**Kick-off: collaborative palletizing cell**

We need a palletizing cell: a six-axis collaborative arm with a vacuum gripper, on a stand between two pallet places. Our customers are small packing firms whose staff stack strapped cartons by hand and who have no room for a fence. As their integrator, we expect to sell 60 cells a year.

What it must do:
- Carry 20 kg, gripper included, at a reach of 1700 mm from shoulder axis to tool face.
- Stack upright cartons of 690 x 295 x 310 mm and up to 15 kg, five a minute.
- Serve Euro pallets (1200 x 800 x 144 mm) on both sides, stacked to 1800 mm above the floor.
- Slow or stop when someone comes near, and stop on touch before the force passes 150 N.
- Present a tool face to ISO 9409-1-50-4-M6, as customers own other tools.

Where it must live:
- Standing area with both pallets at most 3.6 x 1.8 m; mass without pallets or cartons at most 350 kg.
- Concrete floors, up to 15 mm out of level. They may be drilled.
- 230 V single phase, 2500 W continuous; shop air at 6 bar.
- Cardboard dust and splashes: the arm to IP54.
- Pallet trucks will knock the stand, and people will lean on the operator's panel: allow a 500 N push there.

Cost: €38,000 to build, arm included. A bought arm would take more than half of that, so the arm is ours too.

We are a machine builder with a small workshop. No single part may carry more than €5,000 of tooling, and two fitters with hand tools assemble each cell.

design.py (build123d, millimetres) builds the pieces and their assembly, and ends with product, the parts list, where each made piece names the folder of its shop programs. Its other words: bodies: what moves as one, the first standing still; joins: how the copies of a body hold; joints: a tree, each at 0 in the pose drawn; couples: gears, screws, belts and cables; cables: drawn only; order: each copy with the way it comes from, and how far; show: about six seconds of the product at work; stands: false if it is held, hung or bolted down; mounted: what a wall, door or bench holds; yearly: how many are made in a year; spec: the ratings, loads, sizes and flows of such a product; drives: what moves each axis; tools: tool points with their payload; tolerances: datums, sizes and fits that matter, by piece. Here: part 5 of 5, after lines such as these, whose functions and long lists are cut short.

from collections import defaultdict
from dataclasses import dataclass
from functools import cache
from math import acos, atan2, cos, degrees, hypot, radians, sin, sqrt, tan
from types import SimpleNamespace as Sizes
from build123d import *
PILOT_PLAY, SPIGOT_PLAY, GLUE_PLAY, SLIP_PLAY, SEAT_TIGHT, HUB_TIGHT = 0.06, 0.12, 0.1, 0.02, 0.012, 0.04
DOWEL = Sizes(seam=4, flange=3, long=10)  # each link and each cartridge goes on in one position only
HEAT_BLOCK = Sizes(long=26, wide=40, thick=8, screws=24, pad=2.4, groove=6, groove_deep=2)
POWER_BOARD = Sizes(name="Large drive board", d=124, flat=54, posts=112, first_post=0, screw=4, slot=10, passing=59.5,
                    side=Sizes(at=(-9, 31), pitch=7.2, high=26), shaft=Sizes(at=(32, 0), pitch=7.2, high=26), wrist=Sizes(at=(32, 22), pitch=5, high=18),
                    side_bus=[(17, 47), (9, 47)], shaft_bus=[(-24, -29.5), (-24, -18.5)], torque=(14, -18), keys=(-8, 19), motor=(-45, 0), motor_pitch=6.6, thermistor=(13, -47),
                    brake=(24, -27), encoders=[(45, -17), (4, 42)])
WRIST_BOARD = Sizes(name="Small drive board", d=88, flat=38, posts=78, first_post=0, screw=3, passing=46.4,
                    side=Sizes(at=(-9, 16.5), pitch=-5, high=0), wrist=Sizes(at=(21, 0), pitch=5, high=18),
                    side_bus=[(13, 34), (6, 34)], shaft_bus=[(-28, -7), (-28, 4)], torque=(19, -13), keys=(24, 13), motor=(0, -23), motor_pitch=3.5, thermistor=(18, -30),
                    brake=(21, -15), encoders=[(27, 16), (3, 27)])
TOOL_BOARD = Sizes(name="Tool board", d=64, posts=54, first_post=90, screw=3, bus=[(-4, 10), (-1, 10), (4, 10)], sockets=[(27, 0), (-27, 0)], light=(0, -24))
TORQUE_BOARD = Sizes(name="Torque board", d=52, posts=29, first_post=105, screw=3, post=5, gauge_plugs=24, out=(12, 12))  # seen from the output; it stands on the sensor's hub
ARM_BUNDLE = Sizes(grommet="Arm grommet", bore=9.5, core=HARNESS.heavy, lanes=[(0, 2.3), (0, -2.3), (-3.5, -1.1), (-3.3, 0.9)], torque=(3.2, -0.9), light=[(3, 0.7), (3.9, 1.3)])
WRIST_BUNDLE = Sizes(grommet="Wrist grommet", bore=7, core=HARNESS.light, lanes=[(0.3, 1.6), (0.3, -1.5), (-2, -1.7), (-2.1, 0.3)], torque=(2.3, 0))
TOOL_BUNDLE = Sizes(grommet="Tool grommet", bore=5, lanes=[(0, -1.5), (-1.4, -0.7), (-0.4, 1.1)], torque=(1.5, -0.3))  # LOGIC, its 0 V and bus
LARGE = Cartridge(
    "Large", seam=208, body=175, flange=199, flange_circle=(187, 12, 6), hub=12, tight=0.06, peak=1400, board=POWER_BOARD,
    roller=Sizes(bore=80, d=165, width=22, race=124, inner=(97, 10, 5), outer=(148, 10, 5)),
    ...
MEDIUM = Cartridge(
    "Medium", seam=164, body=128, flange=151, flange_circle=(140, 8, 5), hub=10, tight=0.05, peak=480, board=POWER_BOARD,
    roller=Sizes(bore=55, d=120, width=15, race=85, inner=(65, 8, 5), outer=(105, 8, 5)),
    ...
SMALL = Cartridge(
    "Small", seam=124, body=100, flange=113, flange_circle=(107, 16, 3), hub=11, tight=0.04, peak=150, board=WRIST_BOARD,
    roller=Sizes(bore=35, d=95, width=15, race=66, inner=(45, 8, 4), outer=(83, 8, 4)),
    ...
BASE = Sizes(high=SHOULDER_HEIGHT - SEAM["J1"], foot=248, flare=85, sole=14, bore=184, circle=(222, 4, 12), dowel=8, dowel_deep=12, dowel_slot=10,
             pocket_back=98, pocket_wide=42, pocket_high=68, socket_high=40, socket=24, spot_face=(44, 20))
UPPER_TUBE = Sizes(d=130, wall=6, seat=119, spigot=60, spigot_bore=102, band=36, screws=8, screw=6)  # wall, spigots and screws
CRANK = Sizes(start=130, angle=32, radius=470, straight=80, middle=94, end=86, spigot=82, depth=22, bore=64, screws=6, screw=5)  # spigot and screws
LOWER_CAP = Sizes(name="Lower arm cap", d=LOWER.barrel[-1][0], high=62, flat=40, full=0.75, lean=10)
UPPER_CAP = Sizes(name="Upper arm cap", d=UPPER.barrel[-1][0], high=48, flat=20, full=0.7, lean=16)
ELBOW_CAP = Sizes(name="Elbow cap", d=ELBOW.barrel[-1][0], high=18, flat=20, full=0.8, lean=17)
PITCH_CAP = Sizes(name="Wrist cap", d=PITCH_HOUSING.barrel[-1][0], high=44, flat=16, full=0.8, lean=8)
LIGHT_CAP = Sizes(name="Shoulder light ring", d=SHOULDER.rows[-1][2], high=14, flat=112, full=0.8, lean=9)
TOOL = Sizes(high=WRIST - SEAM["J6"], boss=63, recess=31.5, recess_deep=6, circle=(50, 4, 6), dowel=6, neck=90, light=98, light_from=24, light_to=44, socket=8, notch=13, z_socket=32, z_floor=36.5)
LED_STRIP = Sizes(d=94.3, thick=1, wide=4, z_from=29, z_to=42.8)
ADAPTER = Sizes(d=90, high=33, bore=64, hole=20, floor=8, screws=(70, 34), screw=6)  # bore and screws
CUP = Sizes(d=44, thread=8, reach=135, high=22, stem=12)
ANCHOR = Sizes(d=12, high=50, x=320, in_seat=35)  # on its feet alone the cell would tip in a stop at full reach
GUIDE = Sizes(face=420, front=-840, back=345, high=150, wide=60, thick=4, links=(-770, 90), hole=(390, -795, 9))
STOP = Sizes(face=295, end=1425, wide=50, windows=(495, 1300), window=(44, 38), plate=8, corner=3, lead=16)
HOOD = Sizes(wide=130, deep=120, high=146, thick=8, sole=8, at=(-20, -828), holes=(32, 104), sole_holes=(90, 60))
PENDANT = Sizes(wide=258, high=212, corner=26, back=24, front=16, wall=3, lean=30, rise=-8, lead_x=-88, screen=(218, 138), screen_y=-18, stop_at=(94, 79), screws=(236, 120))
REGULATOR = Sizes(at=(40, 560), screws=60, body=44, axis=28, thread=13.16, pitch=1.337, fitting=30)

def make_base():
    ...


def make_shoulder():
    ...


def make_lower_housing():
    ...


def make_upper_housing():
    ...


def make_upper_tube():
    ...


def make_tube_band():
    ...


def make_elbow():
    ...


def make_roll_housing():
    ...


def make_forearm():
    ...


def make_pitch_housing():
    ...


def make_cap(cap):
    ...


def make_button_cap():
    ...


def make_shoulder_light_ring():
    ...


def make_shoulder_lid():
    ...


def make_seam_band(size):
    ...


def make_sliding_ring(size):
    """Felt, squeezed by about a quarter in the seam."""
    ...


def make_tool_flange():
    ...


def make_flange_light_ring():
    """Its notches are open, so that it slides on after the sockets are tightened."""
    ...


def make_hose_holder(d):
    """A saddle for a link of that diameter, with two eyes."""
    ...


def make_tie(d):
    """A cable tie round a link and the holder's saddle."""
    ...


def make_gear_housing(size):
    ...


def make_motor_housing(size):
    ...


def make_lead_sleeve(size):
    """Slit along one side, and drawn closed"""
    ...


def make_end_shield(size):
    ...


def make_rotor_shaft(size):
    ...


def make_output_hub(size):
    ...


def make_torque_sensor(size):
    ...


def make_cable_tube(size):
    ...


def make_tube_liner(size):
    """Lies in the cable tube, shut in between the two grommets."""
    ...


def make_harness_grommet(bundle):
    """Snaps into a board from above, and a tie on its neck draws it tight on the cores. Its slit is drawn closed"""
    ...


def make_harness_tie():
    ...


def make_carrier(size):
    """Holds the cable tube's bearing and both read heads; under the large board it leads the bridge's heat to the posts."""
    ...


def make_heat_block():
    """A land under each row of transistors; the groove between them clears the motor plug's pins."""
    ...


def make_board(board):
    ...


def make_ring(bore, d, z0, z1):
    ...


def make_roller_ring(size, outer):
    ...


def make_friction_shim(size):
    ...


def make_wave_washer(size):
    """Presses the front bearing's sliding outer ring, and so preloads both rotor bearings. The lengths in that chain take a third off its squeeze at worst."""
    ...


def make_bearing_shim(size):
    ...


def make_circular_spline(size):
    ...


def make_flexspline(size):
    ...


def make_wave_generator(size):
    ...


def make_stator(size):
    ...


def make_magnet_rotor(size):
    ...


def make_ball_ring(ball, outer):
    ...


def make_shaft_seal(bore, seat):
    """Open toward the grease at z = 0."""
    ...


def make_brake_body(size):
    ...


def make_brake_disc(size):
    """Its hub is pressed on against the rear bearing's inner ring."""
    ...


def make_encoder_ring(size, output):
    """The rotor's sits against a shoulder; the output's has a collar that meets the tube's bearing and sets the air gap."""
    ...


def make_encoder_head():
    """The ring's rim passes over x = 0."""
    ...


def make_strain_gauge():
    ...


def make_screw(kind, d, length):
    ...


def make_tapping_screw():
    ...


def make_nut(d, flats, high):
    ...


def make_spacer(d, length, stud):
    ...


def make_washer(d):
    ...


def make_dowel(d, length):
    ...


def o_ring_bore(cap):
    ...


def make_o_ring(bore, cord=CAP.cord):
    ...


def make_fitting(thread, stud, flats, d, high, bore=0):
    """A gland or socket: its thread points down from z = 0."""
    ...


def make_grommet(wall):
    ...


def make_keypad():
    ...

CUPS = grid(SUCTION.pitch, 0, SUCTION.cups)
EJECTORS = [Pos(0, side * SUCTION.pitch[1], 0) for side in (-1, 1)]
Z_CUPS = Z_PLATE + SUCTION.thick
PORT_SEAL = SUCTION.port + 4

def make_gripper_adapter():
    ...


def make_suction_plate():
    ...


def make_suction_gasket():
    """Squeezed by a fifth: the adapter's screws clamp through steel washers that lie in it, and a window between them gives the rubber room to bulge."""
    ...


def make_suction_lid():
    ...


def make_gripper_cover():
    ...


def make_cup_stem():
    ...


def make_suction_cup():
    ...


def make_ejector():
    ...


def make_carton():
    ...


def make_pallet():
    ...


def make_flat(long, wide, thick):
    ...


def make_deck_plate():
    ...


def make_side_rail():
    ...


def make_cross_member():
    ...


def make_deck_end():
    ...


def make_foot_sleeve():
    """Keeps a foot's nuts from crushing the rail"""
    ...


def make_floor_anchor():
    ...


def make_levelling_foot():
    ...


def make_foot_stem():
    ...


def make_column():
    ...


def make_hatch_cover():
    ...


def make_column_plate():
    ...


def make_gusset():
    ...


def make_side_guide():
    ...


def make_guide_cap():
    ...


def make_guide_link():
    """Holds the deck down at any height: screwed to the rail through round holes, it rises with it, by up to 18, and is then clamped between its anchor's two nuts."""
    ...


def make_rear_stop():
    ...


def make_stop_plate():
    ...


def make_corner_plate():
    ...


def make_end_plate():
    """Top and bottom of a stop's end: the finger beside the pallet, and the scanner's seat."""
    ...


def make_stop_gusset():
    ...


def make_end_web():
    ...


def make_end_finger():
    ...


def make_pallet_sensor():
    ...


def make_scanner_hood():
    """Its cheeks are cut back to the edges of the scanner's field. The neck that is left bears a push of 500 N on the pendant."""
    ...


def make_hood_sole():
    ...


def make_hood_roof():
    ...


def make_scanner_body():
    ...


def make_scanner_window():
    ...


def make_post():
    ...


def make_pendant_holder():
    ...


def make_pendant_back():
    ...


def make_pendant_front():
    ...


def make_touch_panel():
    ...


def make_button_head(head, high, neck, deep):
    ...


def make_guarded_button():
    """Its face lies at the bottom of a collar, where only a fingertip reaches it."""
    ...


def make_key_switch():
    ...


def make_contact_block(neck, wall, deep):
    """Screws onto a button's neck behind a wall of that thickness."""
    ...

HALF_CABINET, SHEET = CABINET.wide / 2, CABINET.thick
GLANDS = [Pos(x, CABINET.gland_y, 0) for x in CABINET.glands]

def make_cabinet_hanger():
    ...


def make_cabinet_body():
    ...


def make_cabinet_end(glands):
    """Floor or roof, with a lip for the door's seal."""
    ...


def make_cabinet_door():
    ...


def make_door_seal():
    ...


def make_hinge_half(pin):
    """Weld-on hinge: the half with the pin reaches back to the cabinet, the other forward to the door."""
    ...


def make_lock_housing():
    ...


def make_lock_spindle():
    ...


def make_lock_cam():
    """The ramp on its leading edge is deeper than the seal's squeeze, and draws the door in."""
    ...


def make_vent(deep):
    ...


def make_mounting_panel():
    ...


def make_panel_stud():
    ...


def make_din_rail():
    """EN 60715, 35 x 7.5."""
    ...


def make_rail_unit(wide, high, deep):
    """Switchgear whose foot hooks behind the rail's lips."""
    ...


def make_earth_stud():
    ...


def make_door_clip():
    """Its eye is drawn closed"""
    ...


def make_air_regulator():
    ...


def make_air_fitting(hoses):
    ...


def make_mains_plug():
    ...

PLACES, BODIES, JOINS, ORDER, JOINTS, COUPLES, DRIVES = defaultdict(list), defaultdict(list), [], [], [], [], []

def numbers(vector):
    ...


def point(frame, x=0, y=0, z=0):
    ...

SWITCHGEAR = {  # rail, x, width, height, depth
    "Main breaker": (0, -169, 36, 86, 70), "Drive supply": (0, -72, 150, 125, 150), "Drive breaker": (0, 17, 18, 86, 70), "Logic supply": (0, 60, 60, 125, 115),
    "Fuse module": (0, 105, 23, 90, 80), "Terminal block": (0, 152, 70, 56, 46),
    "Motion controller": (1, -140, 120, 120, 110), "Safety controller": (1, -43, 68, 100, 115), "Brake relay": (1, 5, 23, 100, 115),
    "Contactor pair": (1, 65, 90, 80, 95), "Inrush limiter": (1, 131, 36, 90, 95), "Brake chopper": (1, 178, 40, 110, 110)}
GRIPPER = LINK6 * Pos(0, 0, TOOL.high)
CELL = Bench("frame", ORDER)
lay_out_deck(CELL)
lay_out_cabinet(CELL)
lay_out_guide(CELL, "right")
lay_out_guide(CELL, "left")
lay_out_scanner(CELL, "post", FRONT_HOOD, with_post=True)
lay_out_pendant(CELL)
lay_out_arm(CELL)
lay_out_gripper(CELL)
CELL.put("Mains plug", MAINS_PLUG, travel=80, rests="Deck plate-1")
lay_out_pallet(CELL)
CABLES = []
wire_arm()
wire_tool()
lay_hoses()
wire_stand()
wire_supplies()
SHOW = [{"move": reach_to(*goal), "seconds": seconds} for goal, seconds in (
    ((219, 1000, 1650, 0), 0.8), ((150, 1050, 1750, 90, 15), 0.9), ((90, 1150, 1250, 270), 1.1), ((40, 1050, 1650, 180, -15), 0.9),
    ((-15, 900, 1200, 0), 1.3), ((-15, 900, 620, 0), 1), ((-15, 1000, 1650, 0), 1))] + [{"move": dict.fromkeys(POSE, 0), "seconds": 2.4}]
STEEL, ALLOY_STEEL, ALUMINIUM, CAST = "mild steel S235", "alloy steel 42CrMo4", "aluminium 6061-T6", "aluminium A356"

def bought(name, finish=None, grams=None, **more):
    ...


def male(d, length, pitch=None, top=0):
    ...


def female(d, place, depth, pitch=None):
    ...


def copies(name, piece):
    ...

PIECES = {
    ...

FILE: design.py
    "Earth stud": bought("earth stud M6, weld-on, with lug, lock washer and nut", "zinc steel", 10, material=STEEL),
    "Door clip": bought("self-adhesive cable clip for a bundle of 8 mm", "white plastic", 1.2, material="PA6"),
    "Floor anchor": bought("resin anchor stud M12, for a setting depth of 85 mm", "zinc steel", 44, threads=[male(ANCHOR.d, ANCHOR.high, top=ANCHOR.high)]),
    "Anchor nut": bought("ISO4032 M12"),
    "Corner nut": bought("ISO4032 M8"),
    "Gasket washer": bought("ISO7089 M6"),
    "Link washer": bought("ISO7089 M6"),
    "Wall nut": bought("ISO4032 M4"),
    "Hood grommet": bought("cable grommet 16 x 5", "black rubber", 1, material="rubber NBR"),
    "Guide grommet": bought("cable grommet 16 x 12", "black rubber", 2, material="rubber NBR"),
    "Lead sleeve": bought("slit cable grommet sleeve 10 x 10", "black rubber", 0.4, material="silicone"),
    "Large lead sleeve": bought("slit cable grommet sleeve 13 x 10", "black rubber", 0.5, material="silicone"),
    "Pendant gland": bought("GLAND M12"),
    "Pendant gland nut": bought("gland lock nut M12x1.5", "black plastic", 1, threads=[female(12, Pos(0, 0, 5), 5, 1.5)]),
    "LED strip": bought("LED strip 4 mm, self-adhesive, 24 V 1 W", "white plastic", 2, material="PET", flexible=True),
    "Air inlet fitting": bought("push-in fitting G1/4 for 10 mm hose", "black plastic", 15, threads=[male(REGULATOR.thread, 9, REGULATOR.pitch)]),
    "Air twin fitting": bought("push-in Y fitting G1/4 for two 10 mm hoses", "black plastic", 30, threads=[male(REGULATOR.thread, 9, REGULATOR.pitch)]),
    "Mains plug": bought("CEE plug 16 A", "#8c2530 plastic", 150),
    "Pallet": bought("Euro pallet 1200 x 800", "pine", 22000, material="pine", prop=True),
    "Button screw M4x12": bought("ISO7380 M4x12"),
    "Button screw M5x16": bought("ISO7380 M5x16"),
    "Button screw M6x12": bought("ISO7380 M6x12"),
    "Button screw M6x16": bought("ISO7380 M6x16"),
    "Button screw M8x16": bought("ISO7380 M8x16"),
    "Cap screw M3x5": bought("ISO4762 M3x5"),
    "Cap screw M3x6": bought("ISO4762 M3x6"),
    "Cap screw M3x8": bought("ISO4762 M3x8"),
    "Cap screw M3x10": bought("ISO4762 M3x10"),
    "Cap screw M3x12": bought("ISO4762 M3x12"),
    "Cap screw M3x20": bought("ISO4762 M3x20"),
    "Cap screw M3x25": bought("ISO4762 M3x25"),
    "Cap screw M4x6": bought("ISO4762 M4x6"),
    "Cap screw M4x8": bought("ISO4762 M4x8"),
    "Cap screw M4x12": bought("ISO4762 M4x12"),
    "Cap screw M4x16": bought("ISO4762 M4x16"),
    "Cap screw M4x20": bought("ISO4762 M4x20"),
    "Cap screw M4x35": bought("ISO4762 M4x35"),
    "Cap screw M5x10": bought("ISO4762 M5x10"),
    "Cap screw M5x12": bought("ISO4762 M5x12"),
    "Cap screw M5x16": bought("ISO4762 M5x16"),
    "Cap screw M5x20": bought("ISO4762 M5x20"),
    "Cap screw M5x25": bought("ISO4762 M5x25"),
    "Cap screw M5x45": bought("ISO4762 M5x45"),
    "Cap screw M6x12": bought("ISO4762 M6x12"),
    "Cap screw M6x16": bought("ISO4762 M6x16"),
    "Cap screw M6x20": bought("ISO4762 M6x20"),
    "Cap screw M6x25": bought("ISO4762 M6x25"),
    "Cap screw M8x12": bought("ISO4762 M8x12"),
    "Cap screw M8x16": bought("ISO4762 M8x16"),
    "Cap screw M8x70": bought("ISO4762 M8x70"),
    "Cap screw M12x25": bought("ISO4762 M12x25"),
    "Cap screw M12x30": bought("ISO4762 M12x30"),
    "Countersunk screw M3x10": bought("ISO10642 M3x10"),
    "Countersunk screw M5x10": bought("ISO10642 M5x10"),
    "Countersunk screw M5x16": bought("ISO10642 M5x16"),
    "Countersunk screw M6x16": bought("ISO10642 M6x16"),
    "Set screw M3x6": bought("ISO4026 M3x6"),
}

if __name__ == "__main__":
    assembly = Compound(children=[
        *copies("Side rail", make_side_rail()),  # Side rail
        *copies("Cross member", make_cross_member()),  # Cross member
        *copies("Deck end", make_deck_end()),  # Deck end
        *copies("Deck plate", make_deck_plate()),  # Deck plate
        *copies("Column", make_column()),  # Column
        *copies("Gusset", make_gusset()),  # Gusset
        *copies("Column plate", make_column_plate()),  # Column plate
        *copies("Hatch cover", make_hatch_cover()),  # Hatch cover
        *copies("Guide link", make_guide_link()),  # Guide link
        *copies("Side guide", make_side_guide()),  # Side guide
        *copies("Rear stop", make_rear_stop()),  # Rear stop
        *copies("Stop plate", make_stop_plate()),  # Stop plate
        *copies("Corner plate", make_corner_plate()),  # Corner plate
        *copies("End plate", make_end_plate()),  # End plate
        *copies("Stop gusset", make_stop_gusset()),  # Stop gusset
        *copies("End finger", make_end_finger()),  # End finger
        *copies("Hood sole", make_hood_sole()),  # Hood sole
        *copies("Scanner hood", make_scanner_hood()),  # Scanner hood
        *copies("Hood roof", make_hood_roof()),  # Hood roof
        *copies("Post", make_post()),  # Post
        *copies("Pendant holder", make_pendant_holder()),  # Pendant holder
        *copies("Cabinet hanger", make_cabinet_hanger()),  # Cabinet hanger
        *copies("Guide cap", make_guide_cap()),  # Guide cap
        *copies("Foot sleeve", make_foot_sleeve()),  # Foot sleeve
        *copies("End web", make_end_web()),  # End web
        *copies("Cabinet body", make_cabinet_body()),  # Cabinet body
        *copies("Cabinet floor", make_cabinet_end(GLANDS)),  # Cabinet floor
        *copies("Cabinet roof", make_cabinet_end([])),  # Cabinet roof
        *copies("Cabinet door", make_cabinet_door()),  # Cabinet door
        *copies("Mounting panel", make_mounting_panel()),  # Mounting panel
        *copies("Door seal", make_door_seal()),  # Door seal
        *copies("Pendant front", make_pendant_front()),  # Pendant front
        *copies("Pendant back", make_pendant_back()),  # Pendant back
        *copies("Base", make_base()),  # Base
        *copies("Shoulder", make_shoulder()),  # Shoulder
        *copies("Lower housing", make_lower_housing()),  # Lower housing
        *copies("Upper housing", make_upper_housing()),  # Upper housing
        *copies("Elbow", make_elbow()),  # Elbow
        *copies("Forearm", make_forearm()),  # Forearm
        *copies("Pitch housing", make_pitch_housing()),  # Pitch housing
        *copies("Roll housing", make_roll_housing()),  # Roll housing
        *copies("Upper tube", make_upper_tube()),  # Upper tube
        *copies("Lower arm cap", make_cap(LOWER_CAP)),  # Lower arm cap
        *copies("Upper arm cap", make_cap(UPPER_CAP)),  # Upper arm cap
        *copies("Elbow cap", make_cap(ELBOW_CAP)),  # Elbow cap
        *copies("Wrist cap", make_cap(PITCH_CAP)),  # Wrist cap
        *copies("Tube band", make_tube_band()),  # Tube band
        *copies("Button cap", make_button_cap()),  # Button cap
        *copies("Shoulder light ring", make_shoulder_light_ring()),  # Shoulder light ring
        *copies("Shoulder lid", make_shoulder_lid()),  # Shoulder lid
        *copies("Tool flange", make_tool_flange()),  # Tool flange
        *copies("Flange light ring", make_flange_light_ring()),  # Flange light ring
        *copies("Tube hose holder", make_hose_holder(UPPER_TUBE.d)),  # Tube hose holder
        *copies("Forearm hose holder", make_hose_holder(CRANK.middle)),  # Forearm hose holder
        *copies("Gripper adapter", make_gripper_adapter()),  # Gripper adapter
        *copies("Suction plate", make_suction_plate()),  # Suction plate
        *copies("Suction gasket", make_suction_gasket()),  # Suction gasket
        *copies("Suction lid", make_suction_lid()),  # Suction lid
        *copies("Gripper cover", make_gripper_cover()),  # Gripper cover
        *copies("Large drive board", make_board(POWER_BOARD)),  # Large drive board
        *copies("Small drive board", make_board(WRIST_BOARD)),  # Small drive board
        *copies("Tool board", make_board(TOOL_BOARD)),  # Tool board
        *copies("Torque board", make_board(TORQUE_BOARD)),  # Torque board
        *copies("Heat block", make_heat_block()),  # Heat block
        *copies("Thermal pad", make_flat(HEAT_BLOCK.long, HEAT_BLOCK.wide, HEAT_BLOCK.pad)),  # Thermal pad
        *copies("Large gear housing", make_gear_housing(LARGE)),  # Large gear housing
        *copies("Large motor housing", make_motor_housing(LARGE)),  # Large motor housing
        *copies("Large end shield", make_end_shield(LARGE)),  # Large end shield
        *copies("Large rotor shaft", make_rotor_shaft(LARGE)),  # Large rotor shaft
        *copies("Large output hub", make_output_hub(LARGE)),  # Large output hub
        *copies("Large torque sensor", make_torque_sensor(LARGE)),  # Large torque sensor
        *copies("Large cable tube", make_cable_tube(LARGE)),  # Large cable tube
        *copies("Large carrier", make_carrier(LARGE)),  # Large carrier
        *copies("Large seam band", make_seam_band(LARGE)),  # Large seam band
        *copies("Large sliding ring", make_sliding_ring(LARGE)),  # Large sliding ring
        *copies("Large circular spline", make_circular_spline(LARGE)),  # Large circular spline
        *copies("Large flexspline", make_flexspline(LARGE)),  # Large flexspline
        *copies("Large wave generator", make_wave_generator(LARGE)),  # Large wave generator
        *copies("Large roller outer ring", make_roller_ring(LARGE, outer=True)),  # Large roller outer ring
        *copies("Large ball outer ring", make_ball_ring(LARGE.ball, outer=True)),  # Large ball outer ring
        *copies("Large roller inner ring", make_roller_ring(LARGE, outer=False)),  # Large roller inner ring
        *copies("Large ball inner ring", make_ball_ring(LARGE.ball, outer=False)),  # Large ball inner ring
        *copies("Large stator", make_stator(LARGE)),  # Large stator
        *copies("Large magnet rotor", make_magnet_rotor(LARGE)),  # Large magnet rotor
        *copies("Fast stator", make_stator(LARGE)),  # Fast stator
        *copies("Fast magnet rotor", make_magnet_rotor(LARGE)),  # Fast magnet rotor
        *copies("Large brake body", make_brake_body(LARGE)),  # Large brake body
        *copies("Large brake disc", make_brake_disc(LARGE)),  # Large brake disc
        *copies("Large shaft seal", make_shaft_seal(LARGE.ball.bore, LARGE.ball.seal)),  # Large shaft seal
        *copies("Large tube seal", make_shaft_seal(LARGE.tube.d, LARGE.tube.seal)),  # Large tube seal
        *copies("Large friction shim", make_friction_shim(LARGE)),  # Large friction shim
        *copies("Large wave washer", make_wave_washer(LARGE)),  # Large wave washer
        *copies("Large bearing shim", make_bearing_shim(LARGE)),  # Large bearing shim
        *copies("Large tube liner", make_tube_liner(LARGE)),  # Large tube liner
        *copies("Large tube outer ring", make_ball_ring(LARGE.tube_ball, outer=True)),  # Large tube outer ring
        *copies("Large tube inner ring", make_ball_ring(LARGE.tube_ball, outer=False)),  # Large tube inner ring
        *copies("Large rotor encoder ring", make_encoder_ring(LARGE, output=False)),  # Large rotor encoder ring
        *copies("Large output encoder ring", make_encoder_ring(LARGE, output=True)),  # Large output encoder ring
        *copies("Large encoder head", make_encoder_head()),  # Large encoder head
        *copies("Medium gear housing", make_gear_housing(MEDIUM)),  # Medium gear housing
        *copies("Medium motor housing", make_motor_housing(MEDIUM)),  # Medium motor housing
        *copies("Medium end shield", make_end_shield(MEDIUM)),  # Medium end shield
        *copies("Medium rotor shaft", make_rotor_shaft(MEDIUM)),  # Medium rotor shaft
        *copies("Medium output hub", make_output_hub(MEDIUM)),  # Medium output hub
        *copies("Medium torque sensor", make_torque_sensor(MEDIUM)),  # Medium torque sensor
        *copies("Medium cable tube", make_cable_tube(MEDIUM)),  # Medium cable tube
        *copies("Medium carrier", make_carrier(MEDIUM)),  # Medium carrier
        *copies("Medium seam band", make_seam_band(MEDIUM)),  # Medium seam band
        *copies("Medium sliding ring", make_sliding_ring(MEDIUM)),  # Medium sliding ring
        *copies("Medium circular spline", make_circular_spline(MEDIUM)),  # Medium circular spline
        *copies("Medium flexspline", make_flexspline(MEDIUM)),  # Medium flexspline
        *copies("Medium wave generator", make_wave_generator(MEDIUM)),  # Medium wave generator
        *copies("Medium roller outer ring", make_roller_ring(MEDIUM, outer=True)),  # Medium roller outer ring
        *copies("Medium ball outer ring", make_ball_ring(MEDIUM.ball, outer=True)),  # Medium ball outer ring
        *copies("Medium roller inner ring", make_roller_ring(MEDIUM, outer=False)),  # Medium roller inner ring
        *copies("Medium ball inner ring", make_ball_ring(MEDIUM.ball, outer=False)),  # Medium ball inner ring
        *copies("Medium stator", make_stator(MEDIUM)),  # Medium stator
        *copies("Medium magnet rotor", make_magnet_rotor(MEDIUM)),  # Medium magnet rotor
        *copies("Medium brake body", make_brake_body(MEDIUM)),  # Medium brake body
        *copies("Medium brake disc", make_brake_disc(MEDIUM)),  # Medium brake disc
        *copies("Medium shaft seal", make_shaft_seal(MEDIUM.ball.bore, MEDIUM.ball.seal)),  # Medium shaft seal
        *copies("Medium tube seal", make_shaft_seal(MEDIUM.tube.d, MEDIUM.tube.seal)),  # Medium tube seal
        *copies("Medium friction shim", make_friction_shim(MEDIUM)),  # Medium friction shim
        *copies("Medium wave washer", make_wave_washer(MEDIUM)),  # Medium wave washer
        *copies("Medium bearing shim", make_bearing_shim(MEDIUM)),  # Medium bearing shim
        *copies("Medium tube liner", make_tube_liner(MEDIUM)),  # Medium tube liner
        *copies("Medium tube outer ring", make_ball_ring(MEDIUM.tube_ball, outer=True)),  # Medium tube outer ring
        *copies("Medium tube inner ring", make_ball_ring(MEDIUM.tube_ball, outer=False)),  # Medium tube inner ring
        *copies("Medium rotor encoder ring", make_encoder_ring(MEDIUM, output=False)),  # Medium rotor encoder ring
        *copies("Medium output encoder ring", make_encoder_ring(MEDIUM, output=True)),  # Medium output encoder ring
        *copies("Medium encoder head", make_encoder_head()),  # Medium encoder head
        *copies("Small gear housing", make_gear_housing(SMALL)),  # Small gear housing
        *copies("Small motor housing", make_motor_housing(SMALL)),  # Small motor housing
        *copies("Small end shield", make_end_shield(SMALL)),  # Small end shield
        *copies("Small rotor shaft", make_rotor_shaft(SMALL)),  # Small rotor shaft
        *copies("Small output hub", make_output_hub(SMALL)),  # Small output hub
        *copies("Small torque sensor", make_torque_sensor(SMALL)),  # Small torque sensor
        *copies("Small cable tube", make_cable_tube(SMALL)),  # Small cable tube
        *copies("Small carrier", make_carrier(SMALL)),  # Small carrier
        *copies("Small seam band", make_seam_band(SMALL)),  # Small seam band
        *copies("Small sliding ring", make_sliding_ring(SMALL)),  # Small sliding ring
        *copies("Small circular spline", make_circular_spline(SMALL)),  # Small circular spline
        *copies("Small flexspline", make_flexspline(SMALL)),  # Small flexspline
        *copies("Small wave generator", make_wave_generator(SMALL)),  # Small wave generator
        *copies("Small roller outer ring", make_roller_ring(SMALL, outer=True)),  # Small roller outer ring
        *copies("Small ball outer ring", make_ball_ring(SMALL.ball, outer=True)),  # Small ball outer ring
        *copies("Small roller inner ring", make_roller_ring(SMALL, outer=False)),  # Small roller inner ring
        *copies("Small ball inner ring", make_ball_ring(SMALL.ball, outer=False)),  # Small ball inner ring
        *copies("Small stator", make_stator(SMALL)),  # Small stator
        *copies("Small magnet rotor", make_magnet_rotor(SMALL)),  # Small magnet rotor
        *copies("Small brake body", make_brake_body(SMALL)),  # Small brake body
        *copies("Small brake disc", make_brake_disc(SMALL)),  # Small brake disc
        *copies("Small shaft seal", make_shaft_seal(SMALL.ball.bore, SMALL.ball.seal)),  # Small shaft seal
        *copies("Small tube seal", make_shaft_seal(SMALL.tube.d, SMALL.tube.seal)),  # Small tube seal
        *copies("Small friction shim", make_friction_shim(SMALL)),  # Small friction shim
        *copies("Small wave washer", make_wave_washer(SMALL)),  # Small wave washer
        *copies("Small bearing shim", make_bearing_shim(SMALL)),  # Small bearing shim
        *copies("Small tube liner", make_tube_liner(SMALL)),  # Small tube liner
        *copies("Small tube outer ring", make_ball_ring(SMALL.tube_ball, outer=True)),  # Small tube outer ring
        *copies("Small tube inner ring", make_ball_ring(SMALL.tube_ball, outer=False)),  # Small tube inner ring
        *copies("Small rotor encoder ring", make_encoder_ring(SMALL, output=False)),  # Small rotor encoder ring
        *copies("Small output encoder ring", make_encoder_ring(SMALL, output=True)),  # Small output encoder ring
        *copies("Small encoder head", make_encoder_head()),  # Small encoder head
        *copies("Strain gauge", make_strain_gauge()),  # Strain gauge
        *copies("Arm grommet", make_harness_grommet(ARM_BUNDLE)),  # Arm grommet
        *copies("Wrist grommet", make_harness_grommet(WRIST_BUNDLE)),  # Wrist grommet
        *copies("Tool grommet", make_harness_grommet(TOOL_BUNDLE)),  # Tool grommet
        *copies("Harness tie", make_harness_tie()),  # Harness tie
        *copies("Spacer M4x28", make_spacer(4, 28, 6)),  # Spacer M4x28
        *copies("Spacer M4x10", make_spacer(4, 10, 8)),  # Spacer M4x10
        *copies("Spacer M3x23", make_spacer(3, 23, 6)),  # Spacer M3x23
        *copies("Spacer M3x10", make_spacer(3, 10, 8)),  # Spacer M3x10
        *copies("Spacer M3x5", make_spacer(3, 5, 6)),  # Spacer M3x5
        *copies("O-ring 176", make_o_ring(o_ring_bore(LOWER_CAP))),  # O-ring 176
        *copies("O-ring 94", make_o_ring(o_ring_bore(ELBOW_CAP))),  # O-ring 94
        *copies("O-ring 102", make_o_ring(o_ring_bore(PITCH_CAP))),  # O-ring 102
        *copies("O-ring 130", make_o_ring(o_ring_bore(LIGHT_CAP))),  # O-ring 130
        *copies("O-ring 12", make_o_ring(PORT_SEAL)),  # O-ring 12
        *copies("O-ring 132x1.5", make_o_ring(LARGE.o_rings.gear, LARGE.o_rings.cord)),  # O-ring 132x1.5
        *copies("O-ring 136x1.5", make_o_ring(LARGE.o_rings.roller, LARGE.o_rings.cord)),  # O-ring 136x1.5
        *copies("O-ring 86x1.5", make_o_ring(MEDIUM.o_rings.gear, MEDIUM.o_rings.cord)),  # O-ring 86x1.5
        *copies("O-ring 94x1.5", make_o_ring(MEDIUM.o_rings.roller, MEDIUM.o_rings.cord)),  # O-ring 94x1.5
        *copies("O-ring 67x1", make_o_ring(SMALL.o_rings.gear, SMALL.o_rings.cord)),  # O-ring 67x1
        *copies("O-ring 74x1", make_o_ring(SMALL.o_rings.roller, SMALL.o_rings.cord)),  # O-ring 74x1
        *copies("LED ring", make_ring(70, 90, -3, 0)),  # LED ring
        *copies("Keypad", make_keypad()),  # Keypad
        *copies("Base socket", make_fitting(BASE.socket, 10, 28, 27, 36)),  # Base socket
        *copies("Tool socket", make_fitting(TOOL.socket, 7, 10, 9, 10)),  # Tool socket
        *copies("Base dowel", make_dowel(BASE.dowel, 20)),  # Base dowel
        *copies("Base washer", make_washer(BASE.circle[2])),  # Base washer
        *copies("Tool dowel", make_dowel(TOOL.dowel, 12)),  # Tool dowel
        *copies("Seam dowel", make_dowel(DOWEL.seam, DOWEL.long)),  # Seam dowel
        *copies("Flange dowel", make_dowel(DOWEL.flange, DOWEL.long)),  # Flange dowel
        *copies("Tube tie", make_tie(UPPER_TUBE.d)),  # Tube tie
        *copies("Forearm tie", make_tie(CRANK.middle)),  # Forearm tie
        *copies("Ejector", make_ejector()),  # Ejector
        *copies("Cup stem", make_cup_stem()),  # Cup stem
        *copies("Suction cup", make_suction_cup()),  # Suction cup
        *copies("Carton", make_carton()),  # Carton
        *copies("Levelling foot", make_levelling_foot()),  # Levelling foot
        *copies("Foot stem", make_foot_stem()),  # Foot stem
        *copies("Foot nut", make_nut(16, 24, 14.8)),  # Foot nut
        *copies("Scanner body", make_scanner_body()),  # Scanner body
        *copies("Scanner window", make_scanner_window()),  # Scanner window
        *copies("Pallet sensor", make_pallet_sensor()),  # Pallet sensor
        *copies("Touch panel", make_touch_panel()),  # Touch panel
        *copies("Stop button", make_button_head(32, 18, 16, 14)),  # Stop button
        *copies("Stop contacts", make_contact_block(16, PENDANT.wall, 14)),  # Stop contacts
        *copies("Ready lamp", make_button_head(29, 10, 22, 18)),  # Ready lamp
        *copies("Ready lamp block", make_contact_block(22, SHEET, 18)),  # Ready lamp block
        *copies("Stop lamp", make_button_head(29, 10, 22, 18)),  # Stop lamp
        *copies("Stop lamp block", make_contact_block(22, SHEET, 18)),  # Stop lamp block
        *copies("Reset button", make_button_head(15, 3, 12, 18)),  # Reset button
        *copies("Release button", make_guarded_button()),  # Release button
        *copies("Key switch", make_key_switch()),  # Key switch
        *copies("Button nut", make_nut(12, 14, 3)),  # Button nut
        *copies("Hinge pin", make_hinge_half(pin=True)),  # Hinge pin
        *copies("Hinge socket", make_hinge_half(pin=False)),  # Hinge socket
        *copies("Lock housing", make_lock_housing()),  # Lock housing
        *copies("Lock cam", make_lock_cam()),  # Lock cam
        *copies("Lock spindle", make_lock_spindle()),  # Lock spindle
        *copies("Lock nut", make_nut(22, 27, 5)),  # Lock nut
        *copies("Filter fan", make_vent(48)),  # Filter fan
        *copies("Outlet filter", make_vent(14)),  # Outlet filter
        *copies("Cable gland", make_fitting(16, 8, 19, 21, 25, 10)),  # Cable gland
        *copies("Gland nut", make_nut(16, 22, 5)),  # Gland nut
        *copies("Arm gland", make_fitting(25, 8, 30, 32, 32, 14.5)),  # Arm gland
        *copies("Arm gland nut", make_nut(25, 32, 5)),  # Arm gland nut
        *copies("Panel stud", make_panel_stud()),  # Panel stud
        *copies("Panel nut", make_nut(8, 13, 6.8)),  # Panel nut
        *copies("DIN rail", make_din_rail()),  # DIN rail
        *copies("Main breaker", make_rail_unit(*SWITCHGEAR["Main breaker"][2:])),  # Main breaker
        *copies("Drive supply", make_rail_unit(*SWITCHGEAR["Drive supply"][2:])),  # Drive supply
        *copies("Drive breaker", make_rail_unit(*SWITCHGEAR["Drive breaker"][2:])),  # Drive breaker
        *copies("Logic supply", make_rail_unit(*SWITCHGEAR["Logic supply"][2:])),  # Logic supply
        *copies("Fuse module", make_rail_unit(*SWITCHGEAR["Fuse module"][2:])),  # Fuse module
        *copies("Terminal block", make_rail_unit(*SWITCHGEAR["Terminal block"][2:])),  # Terminal block
        *copies("Motion controller", make_rail_unit(*SWITCHGEAR["Motion controller"][2:])),  # Motion controller
        *copies("Safety controller", make_rail_unit(*SWITCHGEAR["Safety controller"][2:])),  # Safety controller
        *copies("Brake relay", make_rail_unit(*SWITCHGEAR["Brake relay"][2:])),  # Brake relay
        *copies("Contactor pair", make_rail_unit(*SWITCHGEAR["Contactor pair"][2:])),  # Contactor pair
        *copies("Inrush limiter", make_rail_unit(*SWITCHGEAR["Inrush limiter"][2:])),  # Inrush limiter
        *copies("Brake chopper", make_rail_unit(*SWITCHGEAR["Brake chopper"][2:])),  # Brake chopper
        *copies("Pendant screw", make_tapping_screw()),  # Pendant screw
        *copies("Air regulator", make_air_regulator()),  # Air regulator
        *copies("Earth stud", make_earth_stud()),  # Earth stud
        *copies("Door clip", make_door_clip()),  # Door clip
        *copies("Floor anchor", make_floor_anchor()),  # Floor anchor
        *copies("Anchor nut", make_nut(12, 18, 10.8)),  # Anchor nut
        *copies("Corner nut", make_nut(8, 13, 6.8)),  # Corner nut
        *copies("Gasket washer", make_washer(ADAPTER.screw)),  # Gasket washer
        *copies("Link washer", make_washer(6)),  # Link washer
        *copies("Wall nut", make_nut(4, 7, 3.2)),  # Wall nut
        *copies("Hood grommet", make_grommet(HOOD.thick)),  # Hood grommet
        *copies("Guide grommet", make_grommet(GUIDE.thick + STOP.plate)),  # Guide grommet
        *copies("Lead sleeve", make_lead_sleeve(SMALL)),  # Lead sleeve
        *copies("Large lead sleeve", make_lead_sleeve(LARGE)),  # Large lead sleeve
        *copies("Pendant gland", make_fitting(12, 8, 15, 16.7, 22, 6.5)),  # Pendant gland
        *copies("Pendant gland nut", make_nut(12, 15, 5)),  # Pendant gland nut
        *copies("LED strip", make_ring(LED_STRIP.d - 2 * LED_STRIP.thick, LED_STRIP.d - GLUE_PLAY, LED_STRIP.z_to - LED_STRIP.wide, LED_STRIP.z_to)),  # LED strip
        *copies("Air inlet fitting", make_air_fitting(1)),  # Air inlet fitting
        *copies("Air twin fitting", make_air_fitting(2)),  # Air twin fitting
        *copies("Mains plug", make_mains_plug()),  # Mains plug
        *copies("Pallet", make_pallet()),  # Pallet
        *copies("Button screw M4x12", make_screw("ISO7380", 4, 12)),  # Button screw M4x12

        *copies("Button screw M5x16", make_screw("ISO7380", 5, 16)),  # Button screw M5x16
        *copies("Button screw M6x12", make_screw("ISO7380", 6, 12)),  # Button screw M6x12
        *copies("Button screw M6x16", make_screw("ISO7380", 6, 16)),  # Button screw M6x16
        *copies("Button screw M8x16", make_screw("ISO7380", 8, 16)),  # Button screw M8x16
        *copies("Cap screw M3x5", make_screw("ISO4762", 3, 5)),  # Cap screw M3x5
        *copies("Cap screw M3x6", make_screw("ISO4762", 3, 6)),  # Cap screw M3x6
        *copies("Cap screw M3x8", make_screw("ISO4762", 3, 8)),  # Cap screw M3x8
        *copies("Cap screw M3x10", make_screw("ISO4762", 3, 10)),  # Cap screw M3x10
        *copies("Cap screw M3x12", make_screw("ISO4762", 3, 12)),  # Cap screw M3x12
        *copies("Cap screw M3x20", make_screw("ISO4762", 3, 20)),  # Cap screw M3x20
        *copies("Cap screw M3x25", make_screw("ISO4762", 3, 25)),  # Cap screw M3x25
        *copies("Cap screw M4x6", make_screw("ISO4762", 4, 6)),  # Cap screw M4x6
        *copies("Cap screw M4x8", make_screw("ISO4762", 4, 8)),  # Cap screw M4x8
        *copies("Cap screw M4x12", make_screw("ISO4762", 4, 12)),  # Cap screw M4x12
        *copies("Cap screw M4x16", make_screw("ISO4762", 4, 16)),  # Cap screw M4x16
        *copies("Cap screw M4x20", make_screw("ISO4762", 4, 20)),  # Cap screw M4x20
        *copies("Cap screw M4x35", make_screw("ISO4762", 4, 35)),  # Cap screw M4x35
        *copies("Cap screw M5x10", make_screw("ISO4762", 5, 10)),  # Cap screw M5x10
        *copies("Cap screw M5x12", make_screw("ISO4762", 5, 12)),  # Cap screw M5x12
        *copies("Cap screw M5x16", make_screw("ISO4762", 5, 16)),  # Cap screw M5x16
        *copies("Cap screw M5x20", make_screw("ISO4762", 5, 20)),  # Cap screw M5x20
        *copies("Cap screw M5x25", make_screw("ISO4762", 5, 25)),  # Cap screw M5x25
        *copies("Cap screw M5x45", make_screw("ISO4762", 5, 45)),  # Cap screw M5x45
        *copies("Cap screw M6x12", make_screw("ISO4762", 6, 12)),  # Cap screw M6x12
        *copies("Cap screw M6x16", make_screw("ISO4762", 6, 16)),  # Cap screw M6x16
        *copies("Cap screw M6x20", make_screw("ISO4762", 6, 20)),  # Cap screw M6x20
        *copies("Cap screw M6x25", make_screw("ISO4762", 6, 25)),  # Cap screw M6x25
        *copies("Cap screw M8x12", make_screw("ISO4762", 8, 12)),  # Cap screw M8x12
        *copies("Cap screw M8x16", make_screw("ISO4762", 8, 16)),  # Cap screw M8x16
        *copies("Cap screw M8x70", make_screw("ISO4762", 8, 70)),  # Cap screw M8x70
        *copies("Cap screw M12x25", make_screw("ISO4762", 12, 25)),  # Cap screw M12x25
        *copies("Cap screw M12x30", make_screw("ISO4762", 12, 30)),  # Cap screw M12x30
        *copies("Countersunk screw M3x10", make_screw("ISO10642", 3, 10)),  # Countersunk screw M3x10
        *copies("Countersunk screw M5x10", make_screw("ISO10642", 5, 10)),  # Countersunk screw M5x10
        *copies("Countersunk screw M5x16", make_screw("ISO10642", 5, 16)),  # Countersunk screw M5x16
        *copies("Countersunk screw M6x16", make_screw("ISO10642", 6, 16)),  # Countersunk screw M6x16
        *copies("Set screw M3x6", make_screw("ISO4026", 3, 6)),  # Set screw M3x6
    ])

ARM_GRAMS, GRIPPER_GRAMS, STAND_GRAMS = 79000, 3300, 225000
VACUUM = [{"of": "air", "bar": 0.7, "bore": 3, "in": numbers(point(GRIPPER * cup, z=CUP.reach - CUP.high)), "out": numbers(point(GRIPPER * ejector, z=Z_CUPS + 5))}
          for cup, ejector in zip((CUPS[0], CUPS[-2]), EJECTORS)]

ANCHORS = [name for name in BODIES["frame"] if name.startswith("Floor anchor")]

# The hub's bore grips the cable tube, which turns the output's encoder ring
TOLERANCES = {f"{size.name} output hub": {"features": [{"at": [size.tube_ball.bore / 2, 0, size.z_roller], "size": "H7"}]} for size in (LARGE, MEDIUM)}

product = {
    "name": "Collaborative palletizing cell",
    "yearly": 60,
    "pieces": PIECES,
    "bodies": dict(BODIES),
    "joins": JOINS,
    "joints": JOINTS,
    "couples": COUPLES,
    "drives": DRIVES,
    "tools": [{"on": "Tool flange-1", "at": numbers(GRIPPER.position), "payload_kg": 20}],
    "stands": False,
    "mounted": ANCHORS,
    "tolerances": TOLERANCES,
    "cables": CABLES,
    "order": ORDER,
    "show": SHOW,
    "spec": {"grams": ARM_GRAMS + GRIPPER_GRAMS + STAND_GRAMS, "volts": 230, "watts": 2500, "mates": [["Tool flange-1", f"PCD {TOOL.circle[0]}"]], "flows": VACUUM},
}
